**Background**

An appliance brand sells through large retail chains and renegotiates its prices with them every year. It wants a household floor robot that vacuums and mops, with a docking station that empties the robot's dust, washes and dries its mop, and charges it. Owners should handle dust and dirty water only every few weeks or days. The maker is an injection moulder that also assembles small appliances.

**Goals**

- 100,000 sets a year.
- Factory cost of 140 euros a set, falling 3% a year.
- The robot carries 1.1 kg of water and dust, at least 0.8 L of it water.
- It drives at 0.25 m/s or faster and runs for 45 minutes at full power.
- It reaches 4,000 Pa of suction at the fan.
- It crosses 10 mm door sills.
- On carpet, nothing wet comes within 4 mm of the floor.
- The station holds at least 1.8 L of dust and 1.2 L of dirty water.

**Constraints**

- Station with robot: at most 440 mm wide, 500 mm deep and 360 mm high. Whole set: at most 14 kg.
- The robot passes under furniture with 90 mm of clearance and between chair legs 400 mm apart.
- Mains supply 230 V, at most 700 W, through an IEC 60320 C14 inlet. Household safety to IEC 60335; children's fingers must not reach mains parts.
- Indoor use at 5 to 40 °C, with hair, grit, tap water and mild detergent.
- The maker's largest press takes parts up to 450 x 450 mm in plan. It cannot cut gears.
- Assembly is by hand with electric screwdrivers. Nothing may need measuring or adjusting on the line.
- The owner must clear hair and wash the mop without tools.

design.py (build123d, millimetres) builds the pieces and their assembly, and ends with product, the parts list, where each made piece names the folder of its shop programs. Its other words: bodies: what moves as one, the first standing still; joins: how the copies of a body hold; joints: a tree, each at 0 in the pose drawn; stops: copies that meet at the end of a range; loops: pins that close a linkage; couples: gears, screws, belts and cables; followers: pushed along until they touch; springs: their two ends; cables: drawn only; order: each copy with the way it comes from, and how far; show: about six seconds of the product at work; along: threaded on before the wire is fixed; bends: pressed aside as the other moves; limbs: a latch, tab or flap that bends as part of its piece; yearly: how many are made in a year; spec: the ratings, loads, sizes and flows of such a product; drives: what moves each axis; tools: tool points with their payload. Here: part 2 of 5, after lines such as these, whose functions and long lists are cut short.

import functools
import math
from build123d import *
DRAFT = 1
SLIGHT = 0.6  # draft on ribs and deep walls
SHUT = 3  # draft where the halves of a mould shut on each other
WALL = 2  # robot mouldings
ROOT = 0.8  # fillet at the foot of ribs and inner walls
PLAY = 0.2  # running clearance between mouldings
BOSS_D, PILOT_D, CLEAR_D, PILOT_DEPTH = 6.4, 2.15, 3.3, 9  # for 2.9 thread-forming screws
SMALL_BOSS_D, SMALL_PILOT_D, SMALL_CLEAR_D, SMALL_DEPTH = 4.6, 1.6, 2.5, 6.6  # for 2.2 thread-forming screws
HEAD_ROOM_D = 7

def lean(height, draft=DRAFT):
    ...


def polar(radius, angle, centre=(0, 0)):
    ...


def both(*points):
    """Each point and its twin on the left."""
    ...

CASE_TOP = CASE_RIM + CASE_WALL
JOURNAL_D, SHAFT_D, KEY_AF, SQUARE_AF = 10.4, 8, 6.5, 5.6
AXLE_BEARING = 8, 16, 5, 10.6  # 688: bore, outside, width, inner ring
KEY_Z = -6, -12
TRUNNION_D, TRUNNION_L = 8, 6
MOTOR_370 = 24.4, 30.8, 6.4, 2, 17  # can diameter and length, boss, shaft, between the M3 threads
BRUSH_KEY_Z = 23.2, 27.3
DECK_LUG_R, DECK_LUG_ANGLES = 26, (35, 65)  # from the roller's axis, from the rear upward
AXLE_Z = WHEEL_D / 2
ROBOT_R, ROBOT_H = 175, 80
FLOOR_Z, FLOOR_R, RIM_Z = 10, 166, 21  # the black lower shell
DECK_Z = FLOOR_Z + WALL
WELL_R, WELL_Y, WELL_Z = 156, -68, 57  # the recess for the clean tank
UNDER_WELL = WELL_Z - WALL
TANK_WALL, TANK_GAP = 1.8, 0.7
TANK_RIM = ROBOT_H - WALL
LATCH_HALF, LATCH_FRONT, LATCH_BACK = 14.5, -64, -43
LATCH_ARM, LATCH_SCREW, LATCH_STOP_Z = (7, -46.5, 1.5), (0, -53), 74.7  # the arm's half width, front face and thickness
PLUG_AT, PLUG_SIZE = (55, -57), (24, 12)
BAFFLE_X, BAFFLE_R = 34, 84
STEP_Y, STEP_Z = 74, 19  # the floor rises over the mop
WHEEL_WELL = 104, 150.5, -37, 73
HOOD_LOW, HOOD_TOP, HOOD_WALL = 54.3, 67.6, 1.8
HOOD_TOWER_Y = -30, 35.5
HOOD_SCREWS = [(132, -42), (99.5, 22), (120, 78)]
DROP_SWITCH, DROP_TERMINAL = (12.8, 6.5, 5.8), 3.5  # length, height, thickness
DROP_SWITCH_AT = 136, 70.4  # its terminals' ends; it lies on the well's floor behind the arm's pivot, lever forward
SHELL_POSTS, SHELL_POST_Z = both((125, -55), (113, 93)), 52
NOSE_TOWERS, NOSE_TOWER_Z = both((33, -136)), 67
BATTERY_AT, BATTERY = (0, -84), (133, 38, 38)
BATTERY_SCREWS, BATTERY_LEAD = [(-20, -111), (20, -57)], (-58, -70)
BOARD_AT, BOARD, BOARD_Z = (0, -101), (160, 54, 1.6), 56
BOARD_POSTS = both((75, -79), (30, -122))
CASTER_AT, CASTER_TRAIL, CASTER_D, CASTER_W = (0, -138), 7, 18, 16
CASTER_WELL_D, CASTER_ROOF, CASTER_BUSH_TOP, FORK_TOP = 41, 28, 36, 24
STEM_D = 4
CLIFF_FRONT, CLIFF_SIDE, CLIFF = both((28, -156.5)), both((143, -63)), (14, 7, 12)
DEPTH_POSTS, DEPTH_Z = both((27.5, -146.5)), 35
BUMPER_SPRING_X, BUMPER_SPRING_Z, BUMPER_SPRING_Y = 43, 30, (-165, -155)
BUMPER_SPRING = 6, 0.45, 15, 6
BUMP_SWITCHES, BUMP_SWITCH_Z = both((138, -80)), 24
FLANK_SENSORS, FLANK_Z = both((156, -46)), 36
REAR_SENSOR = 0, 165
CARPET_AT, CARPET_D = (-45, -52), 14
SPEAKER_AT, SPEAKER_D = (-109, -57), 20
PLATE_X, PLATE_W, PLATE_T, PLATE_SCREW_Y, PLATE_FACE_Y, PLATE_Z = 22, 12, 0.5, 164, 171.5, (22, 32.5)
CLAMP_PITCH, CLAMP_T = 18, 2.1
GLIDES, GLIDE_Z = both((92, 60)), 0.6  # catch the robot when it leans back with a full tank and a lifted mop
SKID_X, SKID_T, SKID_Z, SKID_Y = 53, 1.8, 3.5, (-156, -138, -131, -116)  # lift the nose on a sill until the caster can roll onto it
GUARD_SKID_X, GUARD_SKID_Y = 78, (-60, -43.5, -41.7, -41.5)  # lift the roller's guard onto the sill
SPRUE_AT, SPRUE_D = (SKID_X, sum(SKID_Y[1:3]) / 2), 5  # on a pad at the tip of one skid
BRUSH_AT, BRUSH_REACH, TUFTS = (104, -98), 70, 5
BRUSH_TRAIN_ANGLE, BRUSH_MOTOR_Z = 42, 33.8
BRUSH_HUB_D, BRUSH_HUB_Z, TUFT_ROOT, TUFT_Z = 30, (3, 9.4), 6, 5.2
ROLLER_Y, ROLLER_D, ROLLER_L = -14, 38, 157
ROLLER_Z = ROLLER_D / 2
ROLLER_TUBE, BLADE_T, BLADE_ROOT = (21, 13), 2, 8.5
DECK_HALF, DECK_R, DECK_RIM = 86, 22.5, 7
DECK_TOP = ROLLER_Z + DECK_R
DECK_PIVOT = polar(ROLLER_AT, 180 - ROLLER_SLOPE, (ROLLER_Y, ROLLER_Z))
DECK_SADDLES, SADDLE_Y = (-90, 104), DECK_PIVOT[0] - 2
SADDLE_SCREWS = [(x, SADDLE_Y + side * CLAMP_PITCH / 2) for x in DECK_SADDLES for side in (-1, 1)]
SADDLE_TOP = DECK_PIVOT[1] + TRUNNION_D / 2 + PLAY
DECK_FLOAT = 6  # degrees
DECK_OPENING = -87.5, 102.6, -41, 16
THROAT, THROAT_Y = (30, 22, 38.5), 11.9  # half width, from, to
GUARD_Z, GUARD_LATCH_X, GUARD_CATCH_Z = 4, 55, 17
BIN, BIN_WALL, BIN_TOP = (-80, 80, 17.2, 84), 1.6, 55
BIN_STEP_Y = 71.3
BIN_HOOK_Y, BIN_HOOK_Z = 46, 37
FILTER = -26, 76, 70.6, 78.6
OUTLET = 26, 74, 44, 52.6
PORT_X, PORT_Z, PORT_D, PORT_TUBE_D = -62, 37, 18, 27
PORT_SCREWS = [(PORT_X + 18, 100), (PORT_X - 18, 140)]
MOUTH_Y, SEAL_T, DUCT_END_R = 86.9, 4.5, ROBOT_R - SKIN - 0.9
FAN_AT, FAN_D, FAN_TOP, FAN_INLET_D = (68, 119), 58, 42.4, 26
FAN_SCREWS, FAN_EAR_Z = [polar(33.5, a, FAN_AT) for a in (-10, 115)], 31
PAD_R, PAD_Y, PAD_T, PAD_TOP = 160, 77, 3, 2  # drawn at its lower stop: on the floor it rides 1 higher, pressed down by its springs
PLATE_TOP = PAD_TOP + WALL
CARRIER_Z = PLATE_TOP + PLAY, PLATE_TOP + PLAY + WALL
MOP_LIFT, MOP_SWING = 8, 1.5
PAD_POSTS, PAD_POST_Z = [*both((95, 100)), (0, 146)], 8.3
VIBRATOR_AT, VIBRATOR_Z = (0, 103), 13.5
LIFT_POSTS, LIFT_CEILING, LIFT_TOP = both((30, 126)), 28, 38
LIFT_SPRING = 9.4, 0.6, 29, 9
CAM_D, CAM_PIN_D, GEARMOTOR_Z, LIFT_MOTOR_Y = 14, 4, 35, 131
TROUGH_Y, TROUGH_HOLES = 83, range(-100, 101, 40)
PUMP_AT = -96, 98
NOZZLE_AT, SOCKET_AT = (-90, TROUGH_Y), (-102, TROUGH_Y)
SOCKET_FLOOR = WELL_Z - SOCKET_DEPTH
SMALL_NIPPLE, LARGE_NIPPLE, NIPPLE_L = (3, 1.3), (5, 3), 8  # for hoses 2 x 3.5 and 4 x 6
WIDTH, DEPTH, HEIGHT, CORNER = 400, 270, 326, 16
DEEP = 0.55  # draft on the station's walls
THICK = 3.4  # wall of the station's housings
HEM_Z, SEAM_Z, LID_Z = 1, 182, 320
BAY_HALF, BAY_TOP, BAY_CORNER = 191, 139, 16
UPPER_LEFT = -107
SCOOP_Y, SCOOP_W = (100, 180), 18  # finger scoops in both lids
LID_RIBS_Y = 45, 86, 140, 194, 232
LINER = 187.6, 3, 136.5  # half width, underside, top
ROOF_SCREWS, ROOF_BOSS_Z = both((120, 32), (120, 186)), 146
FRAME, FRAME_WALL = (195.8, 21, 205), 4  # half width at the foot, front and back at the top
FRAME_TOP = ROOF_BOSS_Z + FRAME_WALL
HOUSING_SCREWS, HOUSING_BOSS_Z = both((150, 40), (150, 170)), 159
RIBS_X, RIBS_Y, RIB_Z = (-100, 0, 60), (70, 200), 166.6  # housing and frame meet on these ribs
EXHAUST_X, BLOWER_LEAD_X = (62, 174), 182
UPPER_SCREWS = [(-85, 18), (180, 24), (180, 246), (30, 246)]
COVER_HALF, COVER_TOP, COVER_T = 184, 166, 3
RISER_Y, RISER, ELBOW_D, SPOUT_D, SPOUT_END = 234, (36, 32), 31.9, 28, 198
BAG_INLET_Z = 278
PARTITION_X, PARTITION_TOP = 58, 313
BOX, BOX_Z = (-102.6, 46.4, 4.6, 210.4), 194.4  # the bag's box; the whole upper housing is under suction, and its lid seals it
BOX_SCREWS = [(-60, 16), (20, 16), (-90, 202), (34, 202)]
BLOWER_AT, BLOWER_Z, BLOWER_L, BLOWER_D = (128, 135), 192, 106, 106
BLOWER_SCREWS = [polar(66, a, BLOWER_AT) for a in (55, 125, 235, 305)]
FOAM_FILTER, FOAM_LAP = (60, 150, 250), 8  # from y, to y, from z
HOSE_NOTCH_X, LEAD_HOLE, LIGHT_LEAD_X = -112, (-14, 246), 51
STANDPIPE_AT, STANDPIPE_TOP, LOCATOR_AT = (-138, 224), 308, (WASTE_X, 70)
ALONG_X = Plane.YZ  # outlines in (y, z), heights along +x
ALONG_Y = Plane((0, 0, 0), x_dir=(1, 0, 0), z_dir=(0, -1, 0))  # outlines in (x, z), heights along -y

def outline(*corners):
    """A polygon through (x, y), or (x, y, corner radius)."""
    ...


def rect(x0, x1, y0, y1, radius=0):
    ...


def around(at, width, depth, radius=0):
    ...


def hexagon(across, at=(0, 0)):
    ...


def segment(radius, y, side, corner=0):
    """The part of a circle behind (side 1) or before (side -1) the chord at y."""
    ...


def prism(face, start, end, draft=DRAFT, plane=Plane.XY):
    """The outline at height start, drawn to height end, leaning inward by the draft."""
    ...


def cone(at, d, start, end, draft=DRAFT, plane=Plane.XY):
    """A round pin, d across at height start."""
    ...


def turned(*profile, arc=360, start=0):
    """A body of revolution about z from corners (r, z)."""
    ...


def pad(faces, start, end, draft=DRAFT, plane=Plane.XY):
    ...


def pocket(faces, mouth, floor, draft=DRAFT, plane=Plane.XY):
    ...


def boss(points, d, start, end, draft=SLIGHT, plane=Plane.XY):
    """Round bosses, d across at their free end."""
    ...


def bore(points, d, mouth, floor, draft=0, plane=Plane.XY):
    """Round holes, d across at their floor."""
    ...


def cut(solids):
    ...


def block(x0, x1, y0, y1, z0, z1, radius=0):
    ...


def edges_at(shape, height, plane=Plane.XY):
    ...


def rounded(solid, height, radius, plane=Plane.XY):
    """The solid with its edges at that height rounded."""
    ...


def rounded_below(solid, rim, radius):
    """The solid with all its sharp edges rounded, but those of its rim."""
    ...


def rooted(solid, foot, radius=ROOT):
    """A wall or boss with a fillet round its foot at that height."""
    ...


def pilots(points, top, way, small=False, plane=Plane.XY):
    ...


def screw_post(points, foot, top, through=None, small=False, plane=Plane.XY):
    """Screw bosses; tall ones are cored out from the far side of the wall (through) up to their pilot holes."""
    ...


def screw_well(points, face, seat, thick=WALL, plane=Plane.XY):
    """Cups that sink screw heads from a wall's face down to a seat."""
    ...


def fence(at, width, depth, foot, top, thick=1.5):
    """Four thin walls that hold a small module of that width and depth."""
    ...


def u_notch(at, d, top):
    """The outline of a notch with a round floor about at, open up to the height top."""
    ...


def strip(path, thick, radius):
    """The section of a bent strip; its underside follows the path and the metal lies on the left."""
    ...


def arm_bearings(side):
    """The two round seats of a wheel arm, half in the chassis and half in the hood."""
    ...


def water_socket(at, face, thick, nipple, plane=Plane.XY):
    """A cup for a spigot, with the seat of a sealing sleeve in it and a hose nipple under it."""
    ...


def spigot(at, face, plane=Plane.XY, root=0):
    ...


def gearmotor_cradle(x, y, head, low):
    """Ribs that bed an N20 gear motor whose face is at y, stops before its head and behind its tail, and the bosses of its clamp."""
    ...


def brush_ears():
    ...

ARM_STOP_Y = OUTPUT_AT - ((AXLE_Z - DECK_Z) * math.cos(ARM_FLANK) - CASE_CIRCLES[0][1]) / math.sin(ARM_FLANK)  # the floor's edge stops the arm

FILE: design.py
def make_chassis():
    rim_r = ROBOT_R - 0.8
    with BuildPart() as chassis:
        add(turned((0, FLOOR_Z), (FLOOR_R, FLOOR_Z, 3), (rim_r, RIM_Z - 2), (rim_r, RIM_Z), (0, RIM_Z), start=90))
        cut(rounded(prism(rect(-200, 200, STEP_Y - 0.2, 200), FLOOR_Z, STEP_Z), STEP_Z, WALL / 2))
        cut(turned((0, DECK_Z), (FLOOR_R - 0.9, DECK_Z, 1), (rim_r - 2.2, RIM_Z - 1.3), (rim_r - 2.2, RIM_Z), (0, RIM_Z), start=90) & rounded(prism(rect(-200, 200, -200, STEP_Y - WALL), RIM_Z, DECK_Z), DECK_Z, WALL / 2))
        before_step = block(-200, 200, -200, STEP_Y - 0.5, DECK_Z, ROBOT_H)

        x0, x1, y0, y1 = WHEEL_WELL
        for side in (-1, 1):  # wheel wells
            add(rooted(prism(rect(side * (x0 - 0.2), side * (x1 + 0.2), y0 - 0.2, y1 + 0.2, 8.2), DECK_Z, AXLE_Z, SLIGHT), DECK_Z) & before_step)
            well = rect(side * (x0 + HOOD_WALL), side * (x1 - HOOD_WALL), y0 + HOOD_WALL, y1 - HOOD_WALL, 8 - HOOD_WALL)
            cut(rounded(prism(well, AXLE_Z, DECK_Z, SLIGHT), DECK_Z, WALL / 2))
            cut(prism(well, AXLE_Z, FLOOR_Z, SLIGHT) & block(-ROBOT_R, ROBOT_R, y0 + 4.4, ARM_STOP_Y, 0, AXLE_Z))  # its sides run on through the floor
            arm_bearings(side)
            x, back, (length, height, _) = side * DROP_SWITCH_AT[0], DROP_SWITCH_AT[1] - DROP_TERMINAL, DROP_SWITCH
            pad(around((x, back - height / 2 + 0.75), length + 3.2, height + 1.5), DECK_Z, DECK_Z + 1.8, SLIGHT)  # the drop switch's cradle, open toward the arm
            pocket(around((x, back - height), length + PLAY, 2 * height), DECK_Z + 1.8, DECK_Z, 0)
            pocket(around((x, y1 - 1), 4, 4), AXLE_Z, RIM_Z, SHUT)  # its leads
        gussets = (BOARD_POSTS[0], BATTERY[0] / 2 + WALL), (HOOD_SCREWS[1], x0 + 1)  # tie the posts beside a well to its wall
        pad([rect(side * abs(x), side * wall, y - WALL, y + WALL) for (x, y), wall in gussets for side in (-1, 1)], DECK_Z, DECK_Z + 10, SLIGHT)
        screw_post(both(*HOOD_SCREWS[:2]), DECK_Z, AXLE_Z, FLOOR_Z)
        screw_post(both(HOOD_SCREWS[2]), RIM_Z, AXLE_Z)

        pocket(rect(*DECK_OPENING, 2), DECK_Z, FLOOR_Z, 0)  # roller deck
        for x in DECK_SADDLES:
            pad(around((x, SADDLE_Y), 3, CLAMP_PITCH), DECK_Z, SADDLE_TOP, SLIGHT)
            cut(prism(u_notch(DECK_PIVOT, TRUNNION_D + 0.3, SADDLE_TOP), x - 2, x + 2, 0, ALONG_X))
        screw_post(SADDLE_SCREWS, DECK_Z, SADDLE_TOP, small=True)

        roof = FLOOR_Z + BATTERY[2] + 0.3  # battery well, open below
        add(rooted(rounded(prism(around(BATTERY_AT, BATTERY[0] + 6, BATTERY[1] + 6, 5), DECK_Z, roof + WALL, SLIGHT), roof + WALL, 1.5 * WALL), DECK_Z))
        cut(rounded(prism(around(BATTERY_AT, BATTERY[0] + 2, BATTERY[1] + 2, 2), FLOOR_Z, roof, SLIGHT), roof, WALL / 2))
        pocket(around(BATTERY_LEAD, 10, 6, 2), DECK_Z + BATTERY[2] + 0.3, FLOOR_Z + BATTERY[2], 0)
        boss(BATTERY_SCREWS, BOSS_D, DECK_Z, DECK_Z + 9)
        pilots(BATTERY_SCREWS, FLOOR_Z, -1)

        add(rooted(rounded(cone(CASTER_AT, CASTER_WELL_D + 2 * WALL, DECK_Z, CASTER_ROOF + WALL, SLIGHT), CASTER_ROOF + WALL, 1.5 * WALL), DECK_Z))
        boss(CASTER_AT, STEM_D + 4, CASTER_ROOF + WALL, CASTER_BUSH_TOP)
        cut(rounded(cone(CASTER_AT, CASTER_WELL_D, FLOOR_Z, CASTER_ROOF, SLIGHT), CASTER_ROOF, WALL / 2))
        bore(CASTER_AT, STEM_D + 0.1, CASTER_ROOF, CASTER_BUSH_TOP, SLIGHT)

        for half, run, low in ((SKID_X, SKID_Y, SKID_Z), (GUARD_SKID_X, GUARD_SKID_Y, GUARD_Z)):
            skid = prism(outline(*zip(run, (FLOOR_Z, low, low, FLOOR_Z))), -FLOOR_R, FLOOR_R, 0, ALONG_X)
            add([skid & prism(rect(x - SKID_T / 2, x + SKID_T / 2, -ROBOT_R, 0), FLOOR_Z, 0) for x in (-half, half)])
        boss(SPRUE_AT, SPRUE_D + 0.4, FLOOR_Z, SKID_Z)

        bore(both(BRUSH_AT), SHAFT_D + 5, FLOOR_Z, DECK_Z)
        bore(GLIDES, SMALL_CLEAR_D, FLOOR_Z, DECK_Z)
        boss(brush_ears(), BOSS_D, DECK_Z, BRUSH_MOTOR_Z - CASE_TOP)
        bore(brush_ears(), SMALL_PILOT_D, BRUSH_MOTOR_Z - CASE_TOP, FLOOR_Z, SLIGHT)
        screw_post(BOARD_POSTS, DECK_Z, BOARD_Z, FLOOR_Z)
        screw_post(SHELL_POSTS[:2], DECK_Z, SHELL_POST_Z, FLOOR_Z)
        screw_post(SHELL_POSTS[2:], RIM_Z, SHELL_POST_Z, STEP_Z)
        screw_post(DEPTH_POSTS, DECK_Z, DEPTH_Z, FLOOR_Z)
        screw_well(NOSE_TOWERS, FLOOR_Z, NOSE_TOWER_Z - WALL)

        for places, size in ((CLIFF_FRONT, CLIFF[:2]), (CLIFF_SIDE, CLIFF[1::-1])):
            fence(places, *size, DECK_Z, DECK_Z + 7)
            pocket([around(p, size[0] - 2, size[1] - 2) for p in places], DECK_Z, FLOOR_Z, 0)
        for at, d in ((CARPET_AT, CARPET_D), (SPEAKER_AT, SPEAKER_D)):
            boss(at, d + 3, DECK_Z, DECK_Z + 2.8)
            bore(at, d, DECK_Z + 2.8, DECK_Z)
        bore(CARPET_AT, CARPET_D - 3, FLOOR_Z, DECK_Z)
        bore([SPEAKER_AT, *(polar(5.5, 60 * k, SPEAKER_AT) for k in range(6))], 2.5, FLOOR_Z, DECK_Z)
        for places, size, foot, seat in ((BUMP_SWITCHES, (12, 6), DECK_Z, BUMP_SWITCH_Z), (FLANK_SENSORS, (5, 12), DECK_Z, FLANK_Z), ([REAR_SENSOR], (12, 5), RIM_Z, FLANK_Z)):
            pad([around(p, size[0] + 3.6, size[1] + 3.6, 1) for p in places], foot, seat + 2.8, SLIGHT)  # sensor plinths, hollow from below
            pocket([around(p, *size) for p in places], seat + 2.8, seat, 0)
            pocket([around(p, size[0] + 0.4, size[1] + 0.4) for p in places], foot - WALL, seat - 1.8, SLIGHT)
        for side in (-1, 1):  # cradles of the bumper's springs
            x, y, r = side * BUMPER_SPRING_X, BUMPER_SPRING_Y[1], BUMPER_SPRING[0] / 2 + 0.15
            pad(rect(x - r - 1.8, x + r + 1.8, y - 4.5, y + 2), DECK_Z, BUMPER_SPRING_Z + 4, SLIGHT)
            cut(prism(u_notch((x, BUMPER_SPRING_Z), 2 * r, BUMPER_SPRING_Z + 4), -y, -y + 5, 0, ALONG_Y))
            pocket(rect(x - r, x + r, y - 2.8, y + 0.3), FLOOR_Z, BUMPER_SPRING_Z - r - 1.8, SLIGHT)

        for side in (-1, 1):  # the bin's guides
            add(rooted(prism(rect(side * (BIN[1] + 0.2), side * (BIN[1] + 2.4), BIN[2] + 1, STEP_Y - 1), DECK_Z, 34, SLIGHT), DECK_Z) & before_step)
        add(rooted(prism(rect(-38, 18, BIN[3] - 0.2, BIN[3] + 2), RIM_Z, 40, SLIGHT), RIM_Z))
        screw_post(FAN_SCREWS, RIM_Z, FAN_EAR_Z)
        screw_post(PORT_SCREWS, RIM_Z, PORT_Z - WALL, STEP_Z)
        screw_post(both((PLATE_X, PLATE_SCREW_Y)), RIM_Z, PLATE_Z[1] - PLATE_T, small=True)

        bore(VIBRATOR_AT, 30, STEP_Z, RIM_Z)  # mop
        boss(LIFT_POSTS, LIFT_SPRING[0] + 4.6, RIM_Z, LIFT_CEILING + WALL)
        boss(LIFT_POSTS, 10.4, LIFT_CEILING + WALL, LIFT_TOP)
        bore(LIFT_POSTS, LIFT_SPRING[0] + 1, STEP_Z, LIFT_CEILING, SLIGHT)
        bore(LIFT_POSTS, BOSS_D + 0.3, LIFT_CEILING, LIFT_TOP, SLIGHT)
        gearmotor_cradle(0, LIFT_MOTOR_Y, 0, GEARMOTOR_Z - 3.2)
        gearmotor_cradle(PUMP_AT[0], PUMP_AT[1] + 14, 14, GEARMOTOR_Z - 8.2)
        pad(rect(-12, -CAM_PIN_D / 2 + 0.05, LIFT_MOTOR_Y - 12.5, LIFT_MOTOR_Y - 9.9), RIM_Z, GEARMOTOR_Z + MOP_LIFT + 2, SLIGHT)  # ends the cam's half turn both ways
        boss(NOZZLE_AT, SMALL_NIPPLE[0], RIM_Z, RIM_Z + NIPPLE_L)
        bore(NOZZLE_AT, SMALL_NIPPLE[1], STEP_Z, RIM_Z + NIPPLE_L, SLIGHT)
    return chassis.part


def make_battery_cover():
    with BuildPart() as cover:
        pad(around(BATTERY_AT, BATTERY[0] + 8, BATTERY[1] + 8, 6), FLOOR_Z, FLOOR_Z - 1.8, 0)
        pad([rect(x - 5, x + 5, BATTERY_AT[1], y + math.copysign(5, y - BATTERY_AT[1]), 4) for x, y in BATTERY_SCREWS], FLOOR_Z, FLOOR_Z - 1.8, 0)
        bore(BATTERY_SCREWS, CLEAR_D, FLOOR_Z, FLOOR_Z - 2)
    return cover.part


def make_glide():
    with BuildPart() as glide:
        add(turned((0, GLIDE_Z), (4, GLIDE_Z, 3), (12, FLOOR_Z - 1.4), (12, FLOOR_Z), (10.2, FLOOR_Z), (10.1, FLOOR_Z - 1), (3.3, GLIDE_Z + WALL), (0, GLIDE_Z + WALL)))
        screw_post((0, 0), GLIDE_Z + WALL, FLOOR_Z, small=True)
    return glide.part


def make_clamp():
    with BuildPart() as clamp:
        pad(around((0, 0), CLAMP_PITCH + 6, 5.4, 2), 0, CLAMP_T, 0)
        bore(both((CLAMP_PITCH / 2, 0)), SMALL_CLEAR_D, 0, CLAMP_T)
    return clamp.part


PLATE_PATH = [(PLATE_SCREW_Y - 4, PLATE_Z[1] - PLATE_T), (PLATE_FACE_Y - PLATE_T, PLATE_Z[1] - PLATE_T), (PLATE_FACE_Y - PLATE_T, PLATE_Z[0])]


def make_charging_plate():
    with BuildPart() as plate:
        pad(strip(PLATE_PATH, PLATE_T, PLATE_T), -PLATE_W / 2, PLATE_W / 2, 0, ALONG_X)
        bore((0, PLATE_SCREW_Y), SMALL_CLEAR_D, PLATE_Z[1], PLATE_Z[1] - PLATE_T)
    return plate.part


# ---------------------------------------------------------------- clean tank


def tank_room(inset):
    """The tank's body, or the water inside it: a dish with a notch for the latch and a step over each wheel hood."""
    room = prism(segment(WELL_R - TANK_GAP - 1 - inset, WELL_Y + TANK_GAP + inset, 1, 5 - inset), TANK_RIM, WELL_Z + inset)
    notch = prism(rect(-LATCH_HALF - 1.2 - inset, LATCH_HALF + 1.2 + inset, -90, LATCH_BACK - 1 + 1.7 * inset, 2 + inset), WELL_Z, TANK_RIM)
    steps = [prism(rect(side * (WHEEL_WELL[0] - 1 - inset), side * 180, HOOD_TOWER_Y[0] - 1.2 - inset, HOOD_TOWER_Y[1] + 1.2 + inset, 6 + inset), WELL_Z, HOOD_TOP + 0.5 + inset) for side in (-1, 1)]
    return rounded_below((room - notch - steps).solid(), TANK_RIM, TANK_WALL / 2)


def make_tank_body():
    floor = WELL_Z + TANK_WALL
    with BuildPart() as tank:
        add(tank_room(0))
        cut(tank_room(TANK_WALL))
        baffles = [prism(rect(x - 0.8, x + 0.8, -50, 125), floor, TANK_RIM - 0.1, SLIGHT) for x in (-BAFFLE_X, BAFFLE_X)]
        baffles += [turned((BAFFLE_R - 0.8, floor), (BAFFLE_R + 0.8, floor), (BAFFLE_R + 0.6, TANK_RIM - 0.1), (BAFFLE_R - 0.6, TANK_RIM - 0.1), arc=70, start=a) for a in (-25, 135)]
        add([rooted(baffle, floor) for baffle in baffles])
        spigot(SOCKET_AT, WELL_Z)
        bore(SOCKET_AT, 3.9, floor, SOCKET_FLOOR, SLIGHT)
    return tank.part


def make_tank_top():
    with BuildPart() as top:
        add(turned((0, TANK_RIM), (WELL_R - 0.3, TANK_RIM), (WELL_R - 0.3, ROBOT_H, 1.2), (0, ROBOT_H), start=-90))
        cut([block(-200, 200, -200, WELL_Y + 0.4, 0, 100), block(-LATCH_HALF - 0.7, LATCH_HALF + 0.7, -90, LATCH_BACK + 0.3, 0, 100, 1)])
        add(turned((151, TANK_RIM - 1.5), (152.3, TANK_RIM - 1.5), (152.3, TANK_RIM), (151, TANK_RIM), arc=220, start=-20))  # locates the weld
        pocket(around(PLUG_AT, PLUG_SIZE[0] - 4, PLUG_SIZE[1] - 4, 3.5), ROBOT_H, TANK_RIM, 0)
    return top.part


def make_fill_plug():
    width, depth = PLUG_SIZE
    with BuildPart() as plug:
        pad(around((0, 0), width, depth, 5), 0, 1, 0)
        pad(around((0, 0), width - 3.4, depth - 3.4, 3.8), 0, -4, DRAFT)
        pocket(around((0, 0), width - 7, depth - 7, 2), -4, -0.3)
        bore((0, 0), 1.3, -1, 1)  # vent
    return plug.part


def make_tank_latch():
    """A push on the head tips the springy arm forward, and the head's rear edge leaves the tank's rim."""
    half, y, thick = LATCH_ARM
    under, foot = TANK_RIM + 0.1, WELL_Z + WALL
    head = outline((LATCH_FRONT, under), (LATCH_BACK, under), (LATCH_BACK, under + 0.3), (LATCH_BACK - 1.4, ROBOT_H), (LATCH_FRONT, ROBOT_H, 0.8))
    arm = outline((LATCH_SCREW[1] - 4, WELL_Z), (y + thick, WELL_Z), (y + thick, under + 0.6), (y, under + 0.6), (y, foot, 1), (LATCH_SCREW[1] - 4, foot))
    with BuildPart() as latch:
        for side in (-1, 1):
            pad(head, 0, side * LATCH_HALF, 0.55, ALONG_X)
            pad(arm, 0, side * half, 0.55, ALONG_X)
        boss(LATCH_SCREW, SMALL_BOSS_D, WELL_Z, WELL_Z + SMALL_DEPTH + 1.5)
        pilots(LATCH_SCREW, WELL_Z, -1, small=True)
    return latch.part


# ---------------------------------------------------------------- caster and side brushes

FORK_CHEEK = CASTER_W / 2 + 0.4, CASTER_W / 2 + 2.4


def make_caster_fork():
    r = CASTER_WELL_D / 2 - 1
    with BuildPart() as fork:
        add(turned((0, FORK_TOP - WALL), (r - 2, FORK_TOP - WALL, 1), (r - 1.8, 13), (r, 13), (r - 0.2, FORK_TOP, 2.5), (4, FORK_TOP), (3.9, CASTER_ROOF), (0, CASTER_ROOF)))
        for side in (-1, 1):
            pad(rect(side * (FORK_CHEEK[0] - 0.15), side * (FORK_CHEEK[1] + 0.15), CASTER_TRAIL - 5, CASTER_TRAIL + 5), FORK_TOP - WALL, CASTER_D / 2 - 3.6, SLIGHT)
        bore((CASTER_TRAIL, CASTER_D / 2), 2.94, -12, 12, plane=ALONG_X)
        bore((0, 0), STEM_D - 0.08, FORK_TOP - WALL, CASTER_ROOF)
    return fork.part


def make_caster_roller():
    r, half = CASTER_D / 2, CASTER_W / 2
    quarter = [(1.55, 0), (1.62, half), (3.1, half), (3.2, 1), (r - 2.6, 1), (r - 2.5, half), (r - 0.6, half, 0.8), (r, 0)]
    with BuildPart() as roller:
        add(turned(*quarter, *((p[0], -p[1], *p[2:]) for p in quarter[-2:0:-1])))
    return roller.part


STEM_GROOVE_D, STEM_GROOVE = 3.2, (CASTER_BUSH_TOP + 0.1, CASTER_BUSH_TOP + 0.75)  # DIN 6799
STEM_PROFILE = [(0, FORK_TOP - WALL - 1.4), (3.2, FORK_TOP - WALL - 1.4), (3.5, FORK_TOP - WALL - 1.1), (3.5, FORK_TOP - WALL), (STEM_D / 2, FORK_TOP - WALL),
                (STEM_D / 2, CASTER_BUSH_TOP + 2), (STEM_D / 2 - 0.4, CASTER_BUSH_TOP + 2.4), (0, CASTER_BUSH_TOP + 2.4)]


def make_caster_stem():
    with BuildPart() as stem:
        add(turned(*STEM_PROFILE))
        cut(cone((0, 0), STEM_D + 2, *STEM_GROOVE, 0) - cone((0, 0), STEM_GROOVE_D, *STEM_GROOVE, 0))
    return stem.part


def make_brush_hub():
    low, top = BRUSH_HUB_Z
    key_end, r = BRUSH_MOTOR_Z - BRUSH_KEY_Z[1], BRUSH_HUB_D / 2
    with BuildPart() as hub:
        add(turned((0, key_end - 1.4), (3, key_end - 1.4), (3, low), (5.3, low), (5.5, TUFT_Z + 1.4), (r - 1.4, TUFT_Z + 1.4), (r - 1.4, TUFT_Z - 1), (r, TUFT_Z - 1), (r - 0.1, TUFT_Z + 3, 1.5), (5.6, TUFT_Z + 3), (5.5, top), (0, top), start=36))
        pocket(hexagon(KEY_AF + 0.06), top, key_end, 0)
        bore((0, 0), SMALL_CLEAR_D, key_end, low)
        spokes = lambda face: [face.rotate(Axis.Z, 360 / TUFTS * k) for k in range(TUFTS)]
        pad(spokes(rect(7.5, r - 1, -2.7, 2.7)), TUFT_Z + 1.4, TUFT_Z - 1, 0)  # a channel for each tuft
        pocket(spokes(rect(TUFT_ROOT, r + 1, -1.5, 1.5)), TUFT_Z - 1, TUFT_Z + 1.4, 0)
    return hub.part


def make_bristle_tuft():
    r = BRUSH_HUB_D / 2
    with BuildPart() as tuft:
        pad(outline((TUFT_ROOT, -1.45), (r + 1, -1.45), (46, -2.4), (BRUSH_REACH, -6), (BRUSH_REACH, 6), (46, 2.4), (r + 1, 1.45), (TUFT_ROOT, 1.45)), 0, 10, 0)
        side = outline((TUFT_ROOT, TUFT_Z - 0.8), (r, TUFT_Z - 0.8), (BRUSH_REACH, 0.3), (BRUSH_REACH, 1.1), (r, TUFT_Z + 1.4), (TUFT_ROOT, TUFT_Z + 1.4))
        add(prism(side, -10, 10, 0, ALONG_Y), mode=Mode.INTERSECT)
    return tuft.part


# ---------------------------------------------------------------- main roller

DECK_LUGS = [polar(DECK_LUG_R, a, (ROLLER_Y, ROLLER_Z)) for a in DECK_LUG_ANGLES]
BLOCK_HALF, BLOCK_TOP, BLOCK_FLANGE = 6, ROLLER_Z + 6, 2.7


def deck_arch(inset):
    r, top = DECK_R - inset, DECK_TOP - inset
    narrow = r - lean(top - DECK_RIM)
    return outline((ROLLER_Y - r, DECK_RIM), (ROLLER_Y + r, DECK_RIM), (ROLLER_Y + narrow, top, narrow - 0.3), (ROLLER_Y - narrow, top, narrow - 0.3))


def throat(reach=THROAT_Y + 1):
    half, low, high = THROAT
    flare = lean(reach - THROAT_Y, SLIGHT)
    return prism(rect(-half - flare, half + flare, low - flare, high + flare, 3), -reach, -ROLLER_Y - 4, SLIGHT, ALONG_Y)


def deck_end_holes():
    pilot = SMALL_PILOT_D + 2 * lean(SMALL_DEPTH, SLIGHT)
    return [cone((ROLLER_Y, ROLLER_Z), AXLE_BEARING[1] + 4.1, DECK_HALF, DECK_HALF - 4, SLIGHT, ALONG_X), *(cone(p, pilot, DECK_HALF, DECK_HALF - SMALL_DEPTH, SLIGHT, ALONG_X) for p in DECK_LUGS)]


def make_roller_deck():
    pivot_y, pivot_z = DECK_PIVOT
    with BuildPart() as deck:
        pad(deck_arch(0), -DECK_HALF, DECK_HALF, 0, ALONG_X)
        arm = outline((ROLLER_Y - 10, 22), (ROLLER_Y - 10, DECK_TOP - 2), (pivot_y - 5.5, pivot_z + 6.5, 3), (pivot_y - 5.8, pivot_z - 5, 3))
        add(prism(arm, -DECK_HALF, 0, 0, ALONG_X) & prism(rect(-100, -DECK_HALF + 3.4, -80, 40), DECK_RIM, 60, SLIGHT))  # pivot arm
        add(prism(rect(-DECK_HALF, DECK_HALF + 5, -80, 40), DECK_RIM, 60, SLIGHT), mode=Mode.INTERSECT)
        boss(DECK_PIVOT, TRUNNION_D, -DECK_HALF + 1, DECK_SADDLES[0] - 2, 0, ALONG_X)
        bore(DECK_PIVOT, 4, DECK_SADDLES[0] - 2, -DECK_HALF + 0.5, SLIGHT, ALONG_X)
        pad(rect(DECK_HALF - 8, DECK_HALF + 1, DECK_LUGS[1][0] - 2.4, DECK_LUGS[1][0] + 2.4), 30, DECK_LUGS[1][1] + 2.4, SLIGHT)  # lugs for the drive's screws
        pad(rect(DECK_HALF - 8, DECK_HALF + 1, 0, DECK_LUGS[0][0] + 2.6), DECK_RIM, DECK_LUGS[0][1] + 2.4, SLIGHT)
        cut(block(DECK_HALF, DECK_HALF + 5, -50, 50, 0, 60))
        pad(rect(-THROAT[0] - 2.4, THROAT[0] + 2.4, ROLLER_Y + 2, THROAT_Y + 0.2), THROAT[1] - 2.5, DECK_TOP - 0.4, SLIGHT)  # spout
        cut(block(-40, 40, THROAT_Y - 0.1, 20, 0, 60))
        pad([around((x, ROLLER_Y), 8, 2 * DECK_R + 2.4) for x in (-GUARD_LATCH_X, GUARD_LATCH_X)], DECK_RIM, GUARD_CATCH_Z, SLIGHT)
        pad(rect(-3, 5, DECK_Z - 0.03, DECK_Z + 2.5), -DECK_HALF + 1, -DECK_HALF - 5, SLIGHT, ALONG_X)  # rests on the chassis
        pad(rect(-50, -40, ROLLER_Y - 1, ROLLER_Y + 1), DECK_TOP - 1, DECK_STOP_Z, SLIGHT)  # meets the top shell
        cut(prism(deck_arch(WALL), -DECK_HALF, DECK_HALF, 0, ALONG_X) & prism(rect(-DECK_HALF + 2.6, DECK_HALF - 2.2, -80, 40), DECK_RIM, 60, SLIGHT))
        cut([throat(), *deck_end_holes()])
        pocket(rect(-DECK_HALF - 1, -DECK_HALF + 4, ROLLER_Y - BLOCK_HALF - 0.25, ROLLER_Y + BLOCK_HALF + 0.25), DECK_RIM, BLOCK_TOP, SLIGHT)
    return deck.part


DECK_STOP_Z = DECK_PIVOT[1] + (UNDER_WELL - DECK_PIVOT[1] - (ROLLER_Y + 0.9 - DECK_PIVOT[0]) * math.sin(math.radians(DECK_FLOAT))) / math.cos(math.radians(DECK_FLOAT))


def make_roller_guard():
    """Its four barbs are ramped both ways, so that a hand pulls it off."""
    arm = DECK_R + 1.4
    with BuildPart() as guard:
        pad(around((0, ROLLER_Y), 2 * DECK_HALF - 0.4, 2 * arm + 2.6, 3), DECK_RIM, GUARD_Z, 12)
        chamfer(edges_at(guard, GUARD_Z), 1)
        pocket(around((0, ROLLER_Y), ROLLER_L + 2, 31, 3), DECK_RIM, GUARD_Z, 0)
        for x in (-GUARD_LATCH_X, GUARD_LATCH_X):
            for side in (-1, 1):
                y = lambda d: ROLLER_Y + side * d
                pocket(rect(x - 4, x + 4, y(arm - 1.4), y(arm)), DECK_RIM, GUARD_Z, 0)  # window under the barb
                hook = [(arm, DECK_RIM - 1), (arm + 1.25, DECK_RIM - 1), (arm + 1.05, GUARD_CATCH_Z + 3), (arm + 0.2, GUARD_CATCH_Z + 3), (arm - 0.9, GUARD_CATCH_Z + 1), (arm - 0.9, GUARD_CATCH_Z + 0.55), (arm - 0.1, GUARD_CATCH_Z - 0.12)]
                add(prism(outline(*((y(d), z) for d, z in hook)), x - 4, x + 4, 0, ALONG_X) & prism(around((x, y(arm)), 7, 10), DECK_RIM - 1, 2 * GUARD_CATCH_Z))
    return guard.part


def make_bearing_block():
    """z along the roller, from the block's outer face."""
    low, high = DECK_RIM - ROLLER_Z, BLOCK_TOP - ROLLER_Z - 0.05
    with BuildPart() as part:
        pad(rect(-BLOCK_HALF, BLOCK_HALF, low, high), BLOCK_FLANGE, 0, 0)
        pad(rect(-BLOCK_HALF - 2, BLOCK_HALF + 2, low, high + 2, 1), BLOCK_FLANGE, 4, 0)
        bore((0, 0), 6.94, 4, 1)
        bore((0, 0), 5.4, 1, 0)
    return part.part


def roller_section():
    outer, inner = ROLLER_TUBE
    with BuildSketch() as section:
        Circle(outer / 2)
        Circle(inner / 2, mode=Mode.SUBTRACT)
        with PolarLocations(BLADE_ROOT + 2, 6):
            Rectangle(4, BLADE_T + 0.1, mode=Mode.SUBTRACT)
    return section.sketch


TUBE_L = ROLLER_L - 2 * WALL


def make_roller_tube():
    with BuildPart() as tube:
        extrude(roller_section(), TUBE_L / 2, both=True)
    return tube.part


BLADE = [(BLADE_ROOT, -BLADE_T / 2), (12, -BLADE_T / 2), (ROLLER_D / 2 + 0.25, -0.5), (ROLLER_D / 2 + 0.25, 0.5), (12, BLADE_T / 2), (BLADE_ROOT, BLADE_T / 2)]


def make_roller_blade():
    with BuildPart() as blade:
        pad(outline(*BLADE), -TUBE_L / 2, TUBE_L / 2, 0)
    return blade.part


def make_bristle_strip():
    with BuildPart() as bristles:
        pad(outline((BLADE_ROOT, -1), (11, -1), (ROLLER_D / 2 - 0.1, -1.5), (ROLLER_D / 2 - 0.1, 1.5), (11, 1), (BLADE_ROOT, 1)), -TUBE_L / 2, TUBE_L / 2, 0)
    return bristles.part


def make_roller_cap():
    """z inward from the roller's end. The flared socket lets the roller swing down off its drive."""
    key, flare = ROLLER_L / 2 - DECK_HALF - KEY_Z[1] + 0.6, 8
    mouth = SQUARE_AF - 0.15 + 2 * lean(key, flare)
    with BuildPart() as cap:
        boss((0, 0), 26, 0, WALL, 0)
        add(cone((0, 0), ROLLER_TUBE[1] - 0.06, WALL, key + WALL, SLIGHT))
        boss((0, 0), 6.6, key + WALL, key + 8)
        pocket(around((0, 0), mouth, mouth), 0, key, flare)
        bore((0, 0), 2.92, key, key + 8)
    return cap.part


# ---------------------------------------------------------------- bin and air ways


def bin_room(inset):
    x0, x1, y0, y1 = BIN
    room = prism(rect(x0 + inset, x1 - inset, y0 + inset, y1 - inset, 5 - inset), BIN_TOP, DECK_Z + inset)
    lead_in = outline((y0 - 2, DECK_Z - 1), (y0 + 4.9 + 1.5 * inset, DECK_Z - 1), (y0 - 2, DECK_Z + 8.6 + 1.7 * inset))  # rides over the throat's seal
    room -= [prism(rect(-100, 100, BIN_STEP_Y - inset, 100), DECK_Z, RIM_Z + PLAY + inset), prism(lead_in, -100, 100, 0, ALONG_X)]
    return rounded_below(room.solid(), BIN_TOP, BIN_WALL / 2)


def bin_inlet(reach=BIN[2] - 1):
    return prism(rect(-THROAT[0], THROAT[0], THROAT[1] + 2, THROAT[2] + 3, 3), -reach, -BIN[2] - 3, 0, ALONG_Y)


def bin_outlets(reach=BIN[3] + 1):
    return [prism(rect(*OUTLET, 2), -reach, -BIN[3] + 3, 0, ALONG_Y), cone((PORT_X, PORT_Z), PORT_D, -reach, -BIN[3] + 3, 0, ALONG_Y)]


def bin_window(side, reach=BIN[1] + 1):
    return block(side * (BIN[1] - BIN_WALL - 1), side * reach, BIN_HOOK_Y - 4, BIN_HOOK_Y + 4, BIN_HOOK_Z - 2.9, BIN_HOOK_Z + 0.1)


def make_bin():
    x0, x1, y0, y1 = FILTER
    with BuildPart() as dustbin:
        add(bin_room(0))
        cut(bin_room(BIN_WALL))
        ribs = [rect(x0 - 2.2, x0 + 0.1, y0 - 1, BIN[3] - 0.5), rect(x1 - 0.1, BIN[1], (y0 + y1) / 2 - 1.1, (y0 + y1) / 2 + 1.1)]  # hold and seal the filter
        ribs += [rect(a, b, y, y + 2.2) for a, b in ((x0 - 1.5, x0 + 4), (x1 - 3, BIN[1])) for y in (y0 - 2.1, y1 - 0.1)]
        add([prism(rib, DECK_Z, BIN_TOP - 0.02, SLIGHT) & bin_room(0.5) for rib in ribs])
        step = RIM_Z + PLAY
        lead_in = outline((BIN[3] - 2.4, step - 0.5), (BIN[3] + 1, step - 0.5), (BIN[3] + 1, step + 5))  # rides over the fan's seal
        cut([bin_inlet(), *bin_outlets(), bin_window(-1), bin_window(1), prism(lead_in, OUTLET[0] - 5, BIN[1] + 1, 0, ALONG_X)])
    return dustbin.part


def make_bin_lid():
    x0, x1, y0, y1 = BIN
    w = BIN_WALL
    with BuildPart() as lid:
        pad(rect(*BIN, 5), BIN_TOP, BIN_TOP + w, 0)
        pad(rect(x0 + w + 0.1, x1 - w - 0.1, y0 + w + 0.1, y1 - w - 0.1, 4.9 - w), BIN_TOP, BIN_TOP - 2.2)
        pocket(rect(x0 + w + 1.3, x1 - w - 1.3, y0 + w + 1.3, y1 - w - 1.3, 2.1), BIN_TOP - 2.2, BIN_TOP, 0)
        pocket([rect(FILTER[0] - 2.5, FILTER[0] + 0.5, FILTER[2], y1), rect(FILTER[1] - 3.5, x1, FILTER[2] - 2.5, y1)], BIN_TOP - 2.2, BIN_TOP, 0)
        face, end = x1 - w - 0.1, BIN_HOOK_Z - 4.5
        on_arm = lambda z: face - lean(BIN_TOP - z)
        arm = [(face, BIN_TOP), (on_arm(end), end), (face - 1.45, end), (face - 1.7, BIN_TOP)]
        barb = [(face - 1, BIN_HOOK_Z), (face + 0.5, BIN_HOOK_Z), (face + 0.5, BIN_HOOK_Z - 0.6), (on_arm(BIN_HOOK_Z - 2.6), BIN_HOOK_Z - 2.6), (face - 1, BIN_HOOK_Z - 2.6)]
        for side in (-1, 1):  # hooks that cover their windows from inside; a finger presses them in
            section = lambda corners: outline(*((side * x, z) for x, z in corners))
            add(prism(section(arm), -y0, -y1, 0, ALONG_Y) & prism(around((0, BIN_HOOK_Y), 200, 12), BIN_TOP, end - 1))
            pad(section(barb), -BIN_HOOK_Y + 3.7, -BIN_HOOK_Y - 3.7, 0, ALONG_Y)
        grips = [(x, BIN_HOOK_Y) for x in (-14, 14)]  # finger wells
        pad([around(p, 19, 25, 6) for p in grips], BIN_TOP, BIN_TOP - 7)
        pocket([around(p, 16, 22, 4.5) for p in grips], BIN_TOP + w, BIN_TOP - 7 + w)
    return lid.part


FLAP_T, FLAP_HALF, FLAP_HINGE = 1, PORT_D / 2 + 1.3, PORT_D / 2 + 0.5


def make_bin_flap():
    """Glued by its tab; the station's suction lifts it into the duct, the robot's own fan draws it shut."""
    h, k, r = FLAP_HALF, FLAP_HALF * math.tan(math.radians(22.5)), FLAP_HALF - 0.3
    with BuildPart() as flap:
        pad(outline((-h, -h, r), (h, -h, r), (h, k, r), (5, h + k - 5, 1), (5, h + 4, 1), (-5, h + 4, 1), (-5, h + k - 5, 1), (-h, k, r)), 0, FLAP_T, 0)
    return flap.part


def flat_seal(outer, inner, thick):
    """A foam frame; outer and inner are (width, height, corner)."""
    with BuildPart() as seal:
        pad(around((0, 0), *outer), 0, thick, 0)
        pocket(around((0, 0), *inner), 0, thick, 0)
    return seal.part

# Foam seals are drawn at their free thickness, across the gap that squeezes them by 25 to 40%
THROAT_SEAL = (68, 26, 4), (60, 17, 3), 8
FAN_SEAL = (56, 14.4, 3), (48, 6.4, 2), 4.2
PORT_SEAL = (33, 31, 10), (25, 23, 6), SEAL_T


def make_throat_seal():
    return flat_seal(*THROAT_SEAL)


def make_fan_seal():
    return flat_seal(*FAN_SEAL)


def make_port_seal():
    return flat_seal(*PORT_SEAL)


FAN_MOUTH_X = sum(OUTLET[:2]) / 2 + 2
FAN_DUCT_SKEW = math.degrees(math.atan2(FAN_AT[0] - FAN_MOUTH_X, FAN_AT[1] - MOUTH_Y))
FAN_DUCT = Pos(FAN_AT) * Rot(0, 0, -FAN_DUCT_SKEW)


def fan_duct_plan(inset):
    r = FAN_INLET_D / 2 + 3 - inset
    return outline((-r - 10, -56), (r + 10, -56), (r, r, r - 4), (-r, r, r - 4))


def fan_duct_room():
    low, high = FAN_TOP + 1.4, UNDER_WELL - 1.9
    section = outline((-56, low), (16, low + 0.7), (16, high - 0.7), (-56, high))
    room = (prism(fan_duct_plan(1.8), low, high, 0) & prism(section, -50, 50, 0, ALONG_X)).solid()
    return room.fillet(0.9, [e for e in room.edges() if e.center().Y > -55 and abs((e % 0.5).Z) < 0.5])


def make_fan_duct():
    """About the fan's axis, with its mouth toward -y."""
    with BuildPart() as duct:
        pad(fan_duct_plan(0), FAN_TOP, UNDER_WELL - 0.5, SLIGHT)
        cut([fan_duct_room(), prism(rect(0, 150, 0, MOUTH_Y + 0.1), UNDER_WELL, FAN_TOP - 1, SLIGHT).moved(FAN_DUCT.inverse())])
        bore((0, 0), FAN_INLET_D - 2, FAN_TOP, FAN_TOP + 2.4)
    return duct.part


def port_bore(reach=MOUTH_Y):
    return cone((PORT_X, PORT_Z), PORT_TUBE_D - 3 + 2 * lean(MOUTH_Y - reach, 0.55), -reach, -ROBOT_R, 0.55, ALONG_Y)


def make_emptying_duct():
    with BuildPart() as duct:
        boss((PORT_X, PORT_Z), PORT_TUBE_D, -MOUTH_Y, -ROBOT_R, 0, ALONG_Y)
        boss((PORT_X, PORT_Z), PORT_TUBE_D + 4, -MOUTH_Y, -MOUTH_Y - WALL, 0, ALONG_Y)
        add(cone((PORT_X, PORT_Z), PORT_TUBE_D + 4, -MOUTH_Y - WALL, -MOUTH_Y - WALL - 2.5, 45, ALONG_Y))
        add(cone((0, 0), 2 * DUCT_END_R, 0, ROBOT_H, 0), mode=Mode.INTERSECT)
        pad([rect(PORT_X, x + math.copysign(4, x - PORT_X), y - 4, y + 4, 3) for x, y in PORT_SCREWS], PORT_Z, PORT_Z - WALL, 0)
        bore(PORT_SCREWS, CLEAR_D, PORT_Z, PORT_Z - WALL)
        cut(port_bore())
    return duct.part


# ---------------------------------------------------------------- mop

PAD_CORNER = 8
CRANK_BEARING = 3, 7, 3, 4.3  # 683: bore, outside, width, inner ring
CRANK_Z = PLATE_TOP + 0.4


def make_mop_pad():
    with BuildPart() as cloth:
        pad(segment(PAD_R, PAD_Y, 1, PAD_CORNER), 0, PAD_T, 0)
    return cloth.part


def make_pad_plate():
    d = CRANK_BEARING[1]
    with BuildPart() as plate:
        pad(segment(PAD_R - 1, PAD_Y + 1, 1, PAD_CORNER), PAD_TOP, PLATE_TOP, 0)
        boss(PAD_POSTS, SMALL_BOSS_D, PLATE_TOP, PAD_POST_Z)
        bore(PAD_POSTS, SMALL_PILOT_D, PAD_POST_Z, PAD_TOP, SLIGHT)
        pad(around(VIBRATOR_AT, d + 3.6, d + 7, 2), PLATE_TOP, PLATE_TOP + 2.9, 0)  # the crank runs in this slot
        pocket(around(VIBRATOR_AT, d + 0.1, d + 2 * MOP_SWING + 0.6, 1), PLATE_TOP + 2.9, PLATE_TOP, 0)
        pocket([around((x, TROUGH_Y), 6, 3, 1.4) for x in TROUGH_HOLES], PLATE_TOP, PAD_TOP, 0)
    return plate.part


def make_mop_carrier():
    low, high = CARRIER_Z
    slot = SMALL_BOSS_D + 0.3
    with BuildPart() as carrier:
        pad(segment(PAD_R - 3, PAD_Y + 1, 1, PAD_CORNER), low, high + 2.9)  # with a stiffening rim
        pocket(segment(PAD_R - 5, TROUGH_Y + 4.4, 1, PAD_CORNER - 3), high + 2.9, high, 0)
        pocket(around((0, TROUGH_Y), 236, 6, 2), high + 2.9, high, 0)  # water trough
        bore([(x, TROUGH_Y) for x in TROUGH_HOLES], 2.5, high, low)
        pad([around(p, slot + 2 * MOP_SWING + 4, slot + 3.4, 3) for p in PAD_POSTS], high, PAD_POST_Z - PLAY, 0)
        pocket([around(p, slot + 2 * MOP_SWING + 0.4, slot, 2.4) for p in PAD_POSTS], low, PAD_POST_Z, SLIGHT)
        boss(VIBRATOR_AT, 28, high, VIBRATOR_Z)
        bore(VIBRATOR_AT, 24, low, VIBRATOR_Z - 1.8, SLIGHT)
        bore(VIBRATOR_AT, MOTOR_370[2] + 0.1, VIBRATOR_Z, VIBRATOR_Z - 2)
        bore([(VIBRATOR_AT[0] + side * MOTOR_370[4] / 2, VIBRATOR_AT[1]) for side in (-1, 1)], 3.3, VIBRATOR_Z, VIBRATOR_Z - 2)
        add([cone(p, BOSS_D + 2 * lean(LIFT_TOP - high, 0.55) - 0.1, high, LIFT_TOP, 0.55) for p in LIFT_POSTS])
        pilots(LIFT_POSTS, LIFT_TOP, 1)
        bore(LIFT_POSTS, 3, low, LIFT_TOP - PILOT_DEPTH - 1.5, SLIGHT)
    return carrier.part


def make_eccentric():
    shoulder = CRANK_Z + CRANK_BEARING[2]
    with BuildPart() as eccentric:
        add(cone((0, 0), 6.4, shoulder + 0.3, VIBRATOR_Z - 2, SLIGHT))
        boss((0, MOP_SWING), 3.3, shoulder + 0.3, shoulder, 0)
        boss((0, MOP_SWING), CRANK_BEARING[0] + 0.05, shoulder, CRANK_Z, 0)
        bore((0, 0), MOTOR_370[3] - 0.06, VIBRATOR_Z - 2, shoulder + 1.3)
    return eccentric.part


def make_lift_yoke():
    (x0, y), (x1, _) = LIFT_POSTS
    with BuildPart() as yoke:
        pad(rect(x0 - 5, x1 + 5, y - 4.5, y + 4.5, 4), LIFT_TOP, LIFT_TOP + 2.4, 0)
        pad([rect(x0 + 5, x1 - 5, y + dy - 0.8, y + dy + 0.8) for dy in (-3, 3)], LIFT_TOP + 2.4, LIFT_TOP + 5.3, 0)
        bore(LIFT_POSTS, CLEAR_D, LIFT_TOP, LIFT_TOP + 2.4)
    return yoke.part


def d_shaft(d, flat):
    with BuildSketch() as section:
        Circle(d / 2)
        with Locations((0, flat - d / 2)):
            Rectangle(d, d, align=(Align.CENTER, Align.MIN), mode=Mode.SUBTRACT)
    return section.sketch.face()


def make_lift_cam():
    """z along the shaft, from the motor's face; the lobe points to -y."""
    with BuildPart() as cam:
        add(cone((0, -MOP_LIFT / 2), CAM_D, 3.5, 6.4, 0))
        add(cone((0, 0), 5.6, 3.5, 1.2, 0))
        boss((0, -MOP_LIFT), CAM_PIN_D - 0.1, 6.4, 12.4)  # stop pin
        pocket(d_shaft(2.96, 2.47), 1.2, 6.4, 0)
    return cam.part


# ---------------------------------------------------------------- station housings

UPPER_FLOOR = SEAM_Z + THICK
CAP_SEAL, CAP_LAND_Z = (123, 112, 4), UPPER_FLOOR + 6.2
GROMMET_Z = SEAM_Z + 1.5


def station_plan(inset=0):
    return rect(-WIDTH / 2 + inset, WIDTH / 2 - inset, inset, DEPTH - inset, CORNER - inset)


def arch(half, low, top, corner, foot=0):
    narrow = half - lean(top - low, DEEP)
    return outline((-half, low, foot), (half, low, foot), (narrow, top, corner), (-narrow, top, corner))


def blower_vents():
    return [polar(42, 30 + 60 * k, BLOWER_AT) for k in range(6)]


def housing_room():
    return prism(station_plan(THICK), HEM_Z, SEAM_Z - THICK, DEEP)


def bay_mouth(reach=25):
    grow = lean(reach, DEEP)
    return prism(arch(BAY_HALF + 0.6 + grow, -grow, BAY_TOP + grow, BAY_CORNER + grow), reach, -12, DEEP, ALONG_Y)


def rear_hatch(reach=25):
    grow = lean(reach, DEEP)
    return prism(arch(COVER_HALF + 1.6 + grow, -grow, COVER_TOP + 0.3 + grow, 6 + grow), -DEPTH - reach, -DEPTH + 12, DEEP, ALONG_Y)


def make_lower_housing():
    under = SEAM_Z - THICK
    with BuildPart() as housing:
        pad(station_plan(), HEM_Z, SEAM_Z, DEEP)
        fillet(housing.faces().sort_by(Axis.Z)[-1].edges(), 2)
        cut(housing_room())
        ribs = [rect(-198, 198, y - 1.1, y + 1.1) for y in RIBS_Y] + [rect(x - 1.1, x + 1.1, 2.5, 267.5) for x in RIBS_X]
        add([prism(rib, under, RIB_Z, DEEP) & prism(station_plan(1), HEM_Z, SEAM_Z, DEEP) for rib in ribs])
        cut([bay_mouth(), rear_hatch()])
        screw_well(HOUSING_SCREWS, SEAM_Z, HOUSING_BOSS_Z + WALL)
        boss(UPPER_SCREWS, BOSS_D, under, under - 7.5)
        pilots(UPPER_SCREWS, SEAM_Z, 1)
        bore((PORT_X, RISER_Y), RISER[0] + 0.6, SEAM_Z, under, DRAFT)
        bore(blower_vents(), 20, SEAM_Z, under, DRAFT)
        bore(LEAD_HOLE, 10, SEAM_Z, under, DRAFT)
        water_socket(STANDPIPE_AT, SEAM_Z, THICK, LARGE_NIPPLE)
        add(cone(LOCATOR_AT, 8, SEAM_Z, SEAM_Z + 2, 10))  # the waste tank's socket leaves room above it for the gate's vestige
        bore(LOCATOR_AT, 4, under, SEAM_Z, SLIGHT)
    return housing.part


def frame_length(half):
    """The room between the inner frame's leaning ends."""
    (_, front, back), spread = FRAME, lean(FRAME_TOP - LINER[1], SHUT)
    return prism(outline((front - spread, LINER[1]), (back + spread, LINER[1]), (back, FRAME_TOP), (front, FRAME_TOP)), -half, half, 0, ALONG_X)


def make_inner_frame():
    """Straddles the bay, carries the housings and leads the blower's exhaust to the rear."""
    half, front, back = FRAME
    with BuildPart() as frame:
        add(prism(rect(-half, half, 0, DEPTH), LINER[1], FRAME_TOP, DEEP) & frame_length(WIDTH / 2))
        pocket(rect(-half + FRAME_WALL, half - FRAME_WALL, 0, DEPTH), LINER[1], ROOF_BOSS_Z, DEEP)
        reach, y1 = half - 2, RIBS_Y[1]
        ribs = [rect(-reach, reach, y - 1.3, y + 1.3) for y in RIBS_Y] + [rect(x - 1.3, x + 1.3, front + 2, back - 2) for x in (*RIBS_X, -reach + 2, reach - 2)]
        pad(ribs, FRAME_TOP, RIB_Z - 0.1, DEEP)
        pocket([rect(*EXHAUST_X, y1 - 3, y1 + 3), around((BLOWER_LEAD_X, y1), 6, 6)], RIB_Z, FRAME_TOP, DEEP)
        screw_post(HOUSING_SCREWS, FRAME_TOP, HOUSING_BOSS_Z)
        bore(ROOF_SCREWS, CLEAR_D, FRAME_TOP, ROOF_BOSS_Z, DRAFT)
        bore(ROOF_SCREWS, HEAD_ROOM_D, FRAME_TOP, FRAME_TOP - 1)
    return frame.part


def upper_plan(inset=0):
    x0, x1, y0, y1 = UPPER_LEFT + inset, WIDTH / 2 - 0.3 - inset, 0.3 + inset, DEPTH - 0.3 - inset
    small, large = max(6 - inset, 1.8), CORNER - 0.3 - inset
    return outline((x0, y0, small), (x1, y0, large), (x1, y1, large), (x0, y1, small))


def filter_window(x):
    pocket(rect(x - 5, x + 5, *FOAM_FILTER[:2]), PARTITION_TOP, FOAM_FILTER[2], SLIGHT)


def box_plan(inset=0):
    x0, x1, y0, y1 = BOX
    return rect(x0 + inset, x1 - inset, y0 + inset, y1 - inset, 8 - inset)


def make_bag_box():
    with BuildPart() as box:
        pad(box_plan(), PARTITION_TOP, BOX_Z, DEEP)
        pocket(box_plan(THICK), PARTITION_TOP, BOX_Z + THICK, DEEP)
        cut(prism(u_notch((PORT_X, BAG_INLET_Z), SPOUT_D + 0.2, PARTITION_TOP), -BOX[3] + 6, -BOX[3] - 1, 0, ALONG_Y))
        filter_window(BOX[1] - 2)
        bore(BOX_SCREWS, CLEAR_D, BOX_Z + THICK, BOX_Z, DRAFT)
    return box.part


def make_bag_lid():
    top, grips = PARTITION_TOP + 3, [(sum(BOX[:2]) / 2 + side * 16, 22) for side in (-1, 1)]
    with BuildPart() as lid:
        pad(box_plan(), PARTITION_TOP, top, 0)
        pad(box_plan(THICK + 0.25), PARTITION_TOP, PARTITION_TOP - 2.8, 0)
        pocket(box_plan(THICK + 2), PARTITION_TOP - 2.8, PARTITION_TOP, 0)
        pad([around(p, 24, 18, 7) for p in grips], PARTITION_TOP, PARTITION_TOP - 9)  # finger wells
        pocket([around(p, 19, 13, 4.5) for p in grips], top, PARTITION_TOP - 6.5)
    return lid.part


def make_upper_housing():
    with BuildPart() as housing:
        pad(upper_plan(), LID_Z, SEAM_Z, DEEP)
        fillet(housing.faces().sort_by(Axis.Z)[0].edges(), 2)
        pocket(upper_plan(THICK), LID_Z, UPPER_FLOOR, DEEP)
        walls = [rect(PARTITION_X - 2.1, PARTITION_X + 2.1, -5, DEPTH + 5)]  # the blower's room
        walls += [rect(BOX[1] + 1, PARTITION_X + 1.5, y - 1.9, y + 1.9) for y in (FOAM_FILTER[0] - FOAM_LAP - 1.4, FOAM_FILTER[1] + FOAM_LAP + 1.4)]  # the filter's slot
        add([prism(wall, UPPER_FLOOR, PARTITION_TOP, DEEP) & prism(upper_plan(1), LID_Z, SEAM_Z, DEEP) for wall in walls])
        upright = [e for e in housing.edges() if e.length > 100 and BOX[1] + 5 < e.center().X < PARTITION_X + 5 and abs((e % 0.5).Z) > 0.9]
        fillet(edges_at(housing, UPPER_FLOOR) + upright, ROOT)
        filter_window(PARTITION_X)
        screw_post(BOX_SCREWS, UPPER_FLOOR, BOX_Z)
        add(rooted(cone(BLOWER_AT, CAP_SEAL[0] - 2.3, UPPER_FLOOR, CAP_LAND_Z, SLIGHT), UPPER_FLOOR, THICK / 4))  # land of the cap's seal
        cut(rounded(cone(BLOWER_AT, CAP_SEAL[1] + 2.5, CAP_LAND_Z, UPPER_FLOOR, SLIGHT), UPPER_FLOOR, THICK / 4))
        add(rooted(cone(BLOWER_AT, 45.2, UPPER_FLOOR, UPPER_FLOOR + 12, SLIGHT), UPPER_FLOOR, THICK / 4))
        bore(BLOWER_AT, 40, UPPER_FLOOR + 12, UPPER_FLOOR, SLIGHT)
        bore(blower_vents(), 20, UPPER_FLOOR, SEAM_Z, DRAFT)
        bore(LEAD_HOLE, 5, UPPER_FLOOR, SEAM_Z)
        bore(LEAD_HOLE, 10, UPPER_FLOOR, GROMMET_Z)
        screw_post(BLOWER_SCREWS, UPPER_FLOOR, UPPER_FLOOR + 9)
        bore(UPPER_SCREWS, CLEAR_D, UPPER_FLOOR, SEAM_Z, DRAFT)
        bore((PORT_X, RISER_Y), RISER[0] + 0.1, UPPER_FLOOR, SEAM_Z, DRAFT)
    return housing.part


def scoop(edge, way, depth, grow=0):
    """A finger scoop in a lid's top, from its edge inward."""
    y0, y1 = SCOOP_Y
    return prism(rect(edge - way * 10, edge + way * (SCOOP_W + grow), y0 - grow, y1 + grow, 6 + grow), HEIGHT, HEIGHT - depth - grow, 12)


def make_station_lid():
    """Under suction its lip and ribs bear on the bag's lid and the inner cover."""
    low, under, bearing = LID_Z + 0.4, HEIGHT - 3, PARTITION_TOP + 3
    with BuildPart() as lid:
        pad(upper_plan(), low, HEIGHT)
        fillet(lid.faces().sort_by(Axis.Z)[-1].edges(), 3)
        pocket(upper_plan(0.9), low, LID_Z + 1, 0)  # the seal's rebate
        pocket(upper_plan(THICK + 2.4), low, under, 0)
        pad(upper_plan(THICK + 0.25), LID_Z + 1, bearing)  # lip
        pocket(upper_plan(THICK + 2.4 - lean(LID_Z + 1 - bearing, SLIGHT)), bearing, LID_Z + 1, SLIGHT)
        add(scoop(UPPER_LEFT, 1, 2.6, 2.6) & prism(upper_plan(THICK + 1), low, under + 0.1, 0))
        cut(scoop(UPPER_LEFT, 1, 2.6))
        pad([rect(UPPER_LEFT + 5, WIDTH / 2 - 5, y - 1, y + 1) for y in LID_RIBS_Y], under, bearing, SLIGHT)
    return lid.part
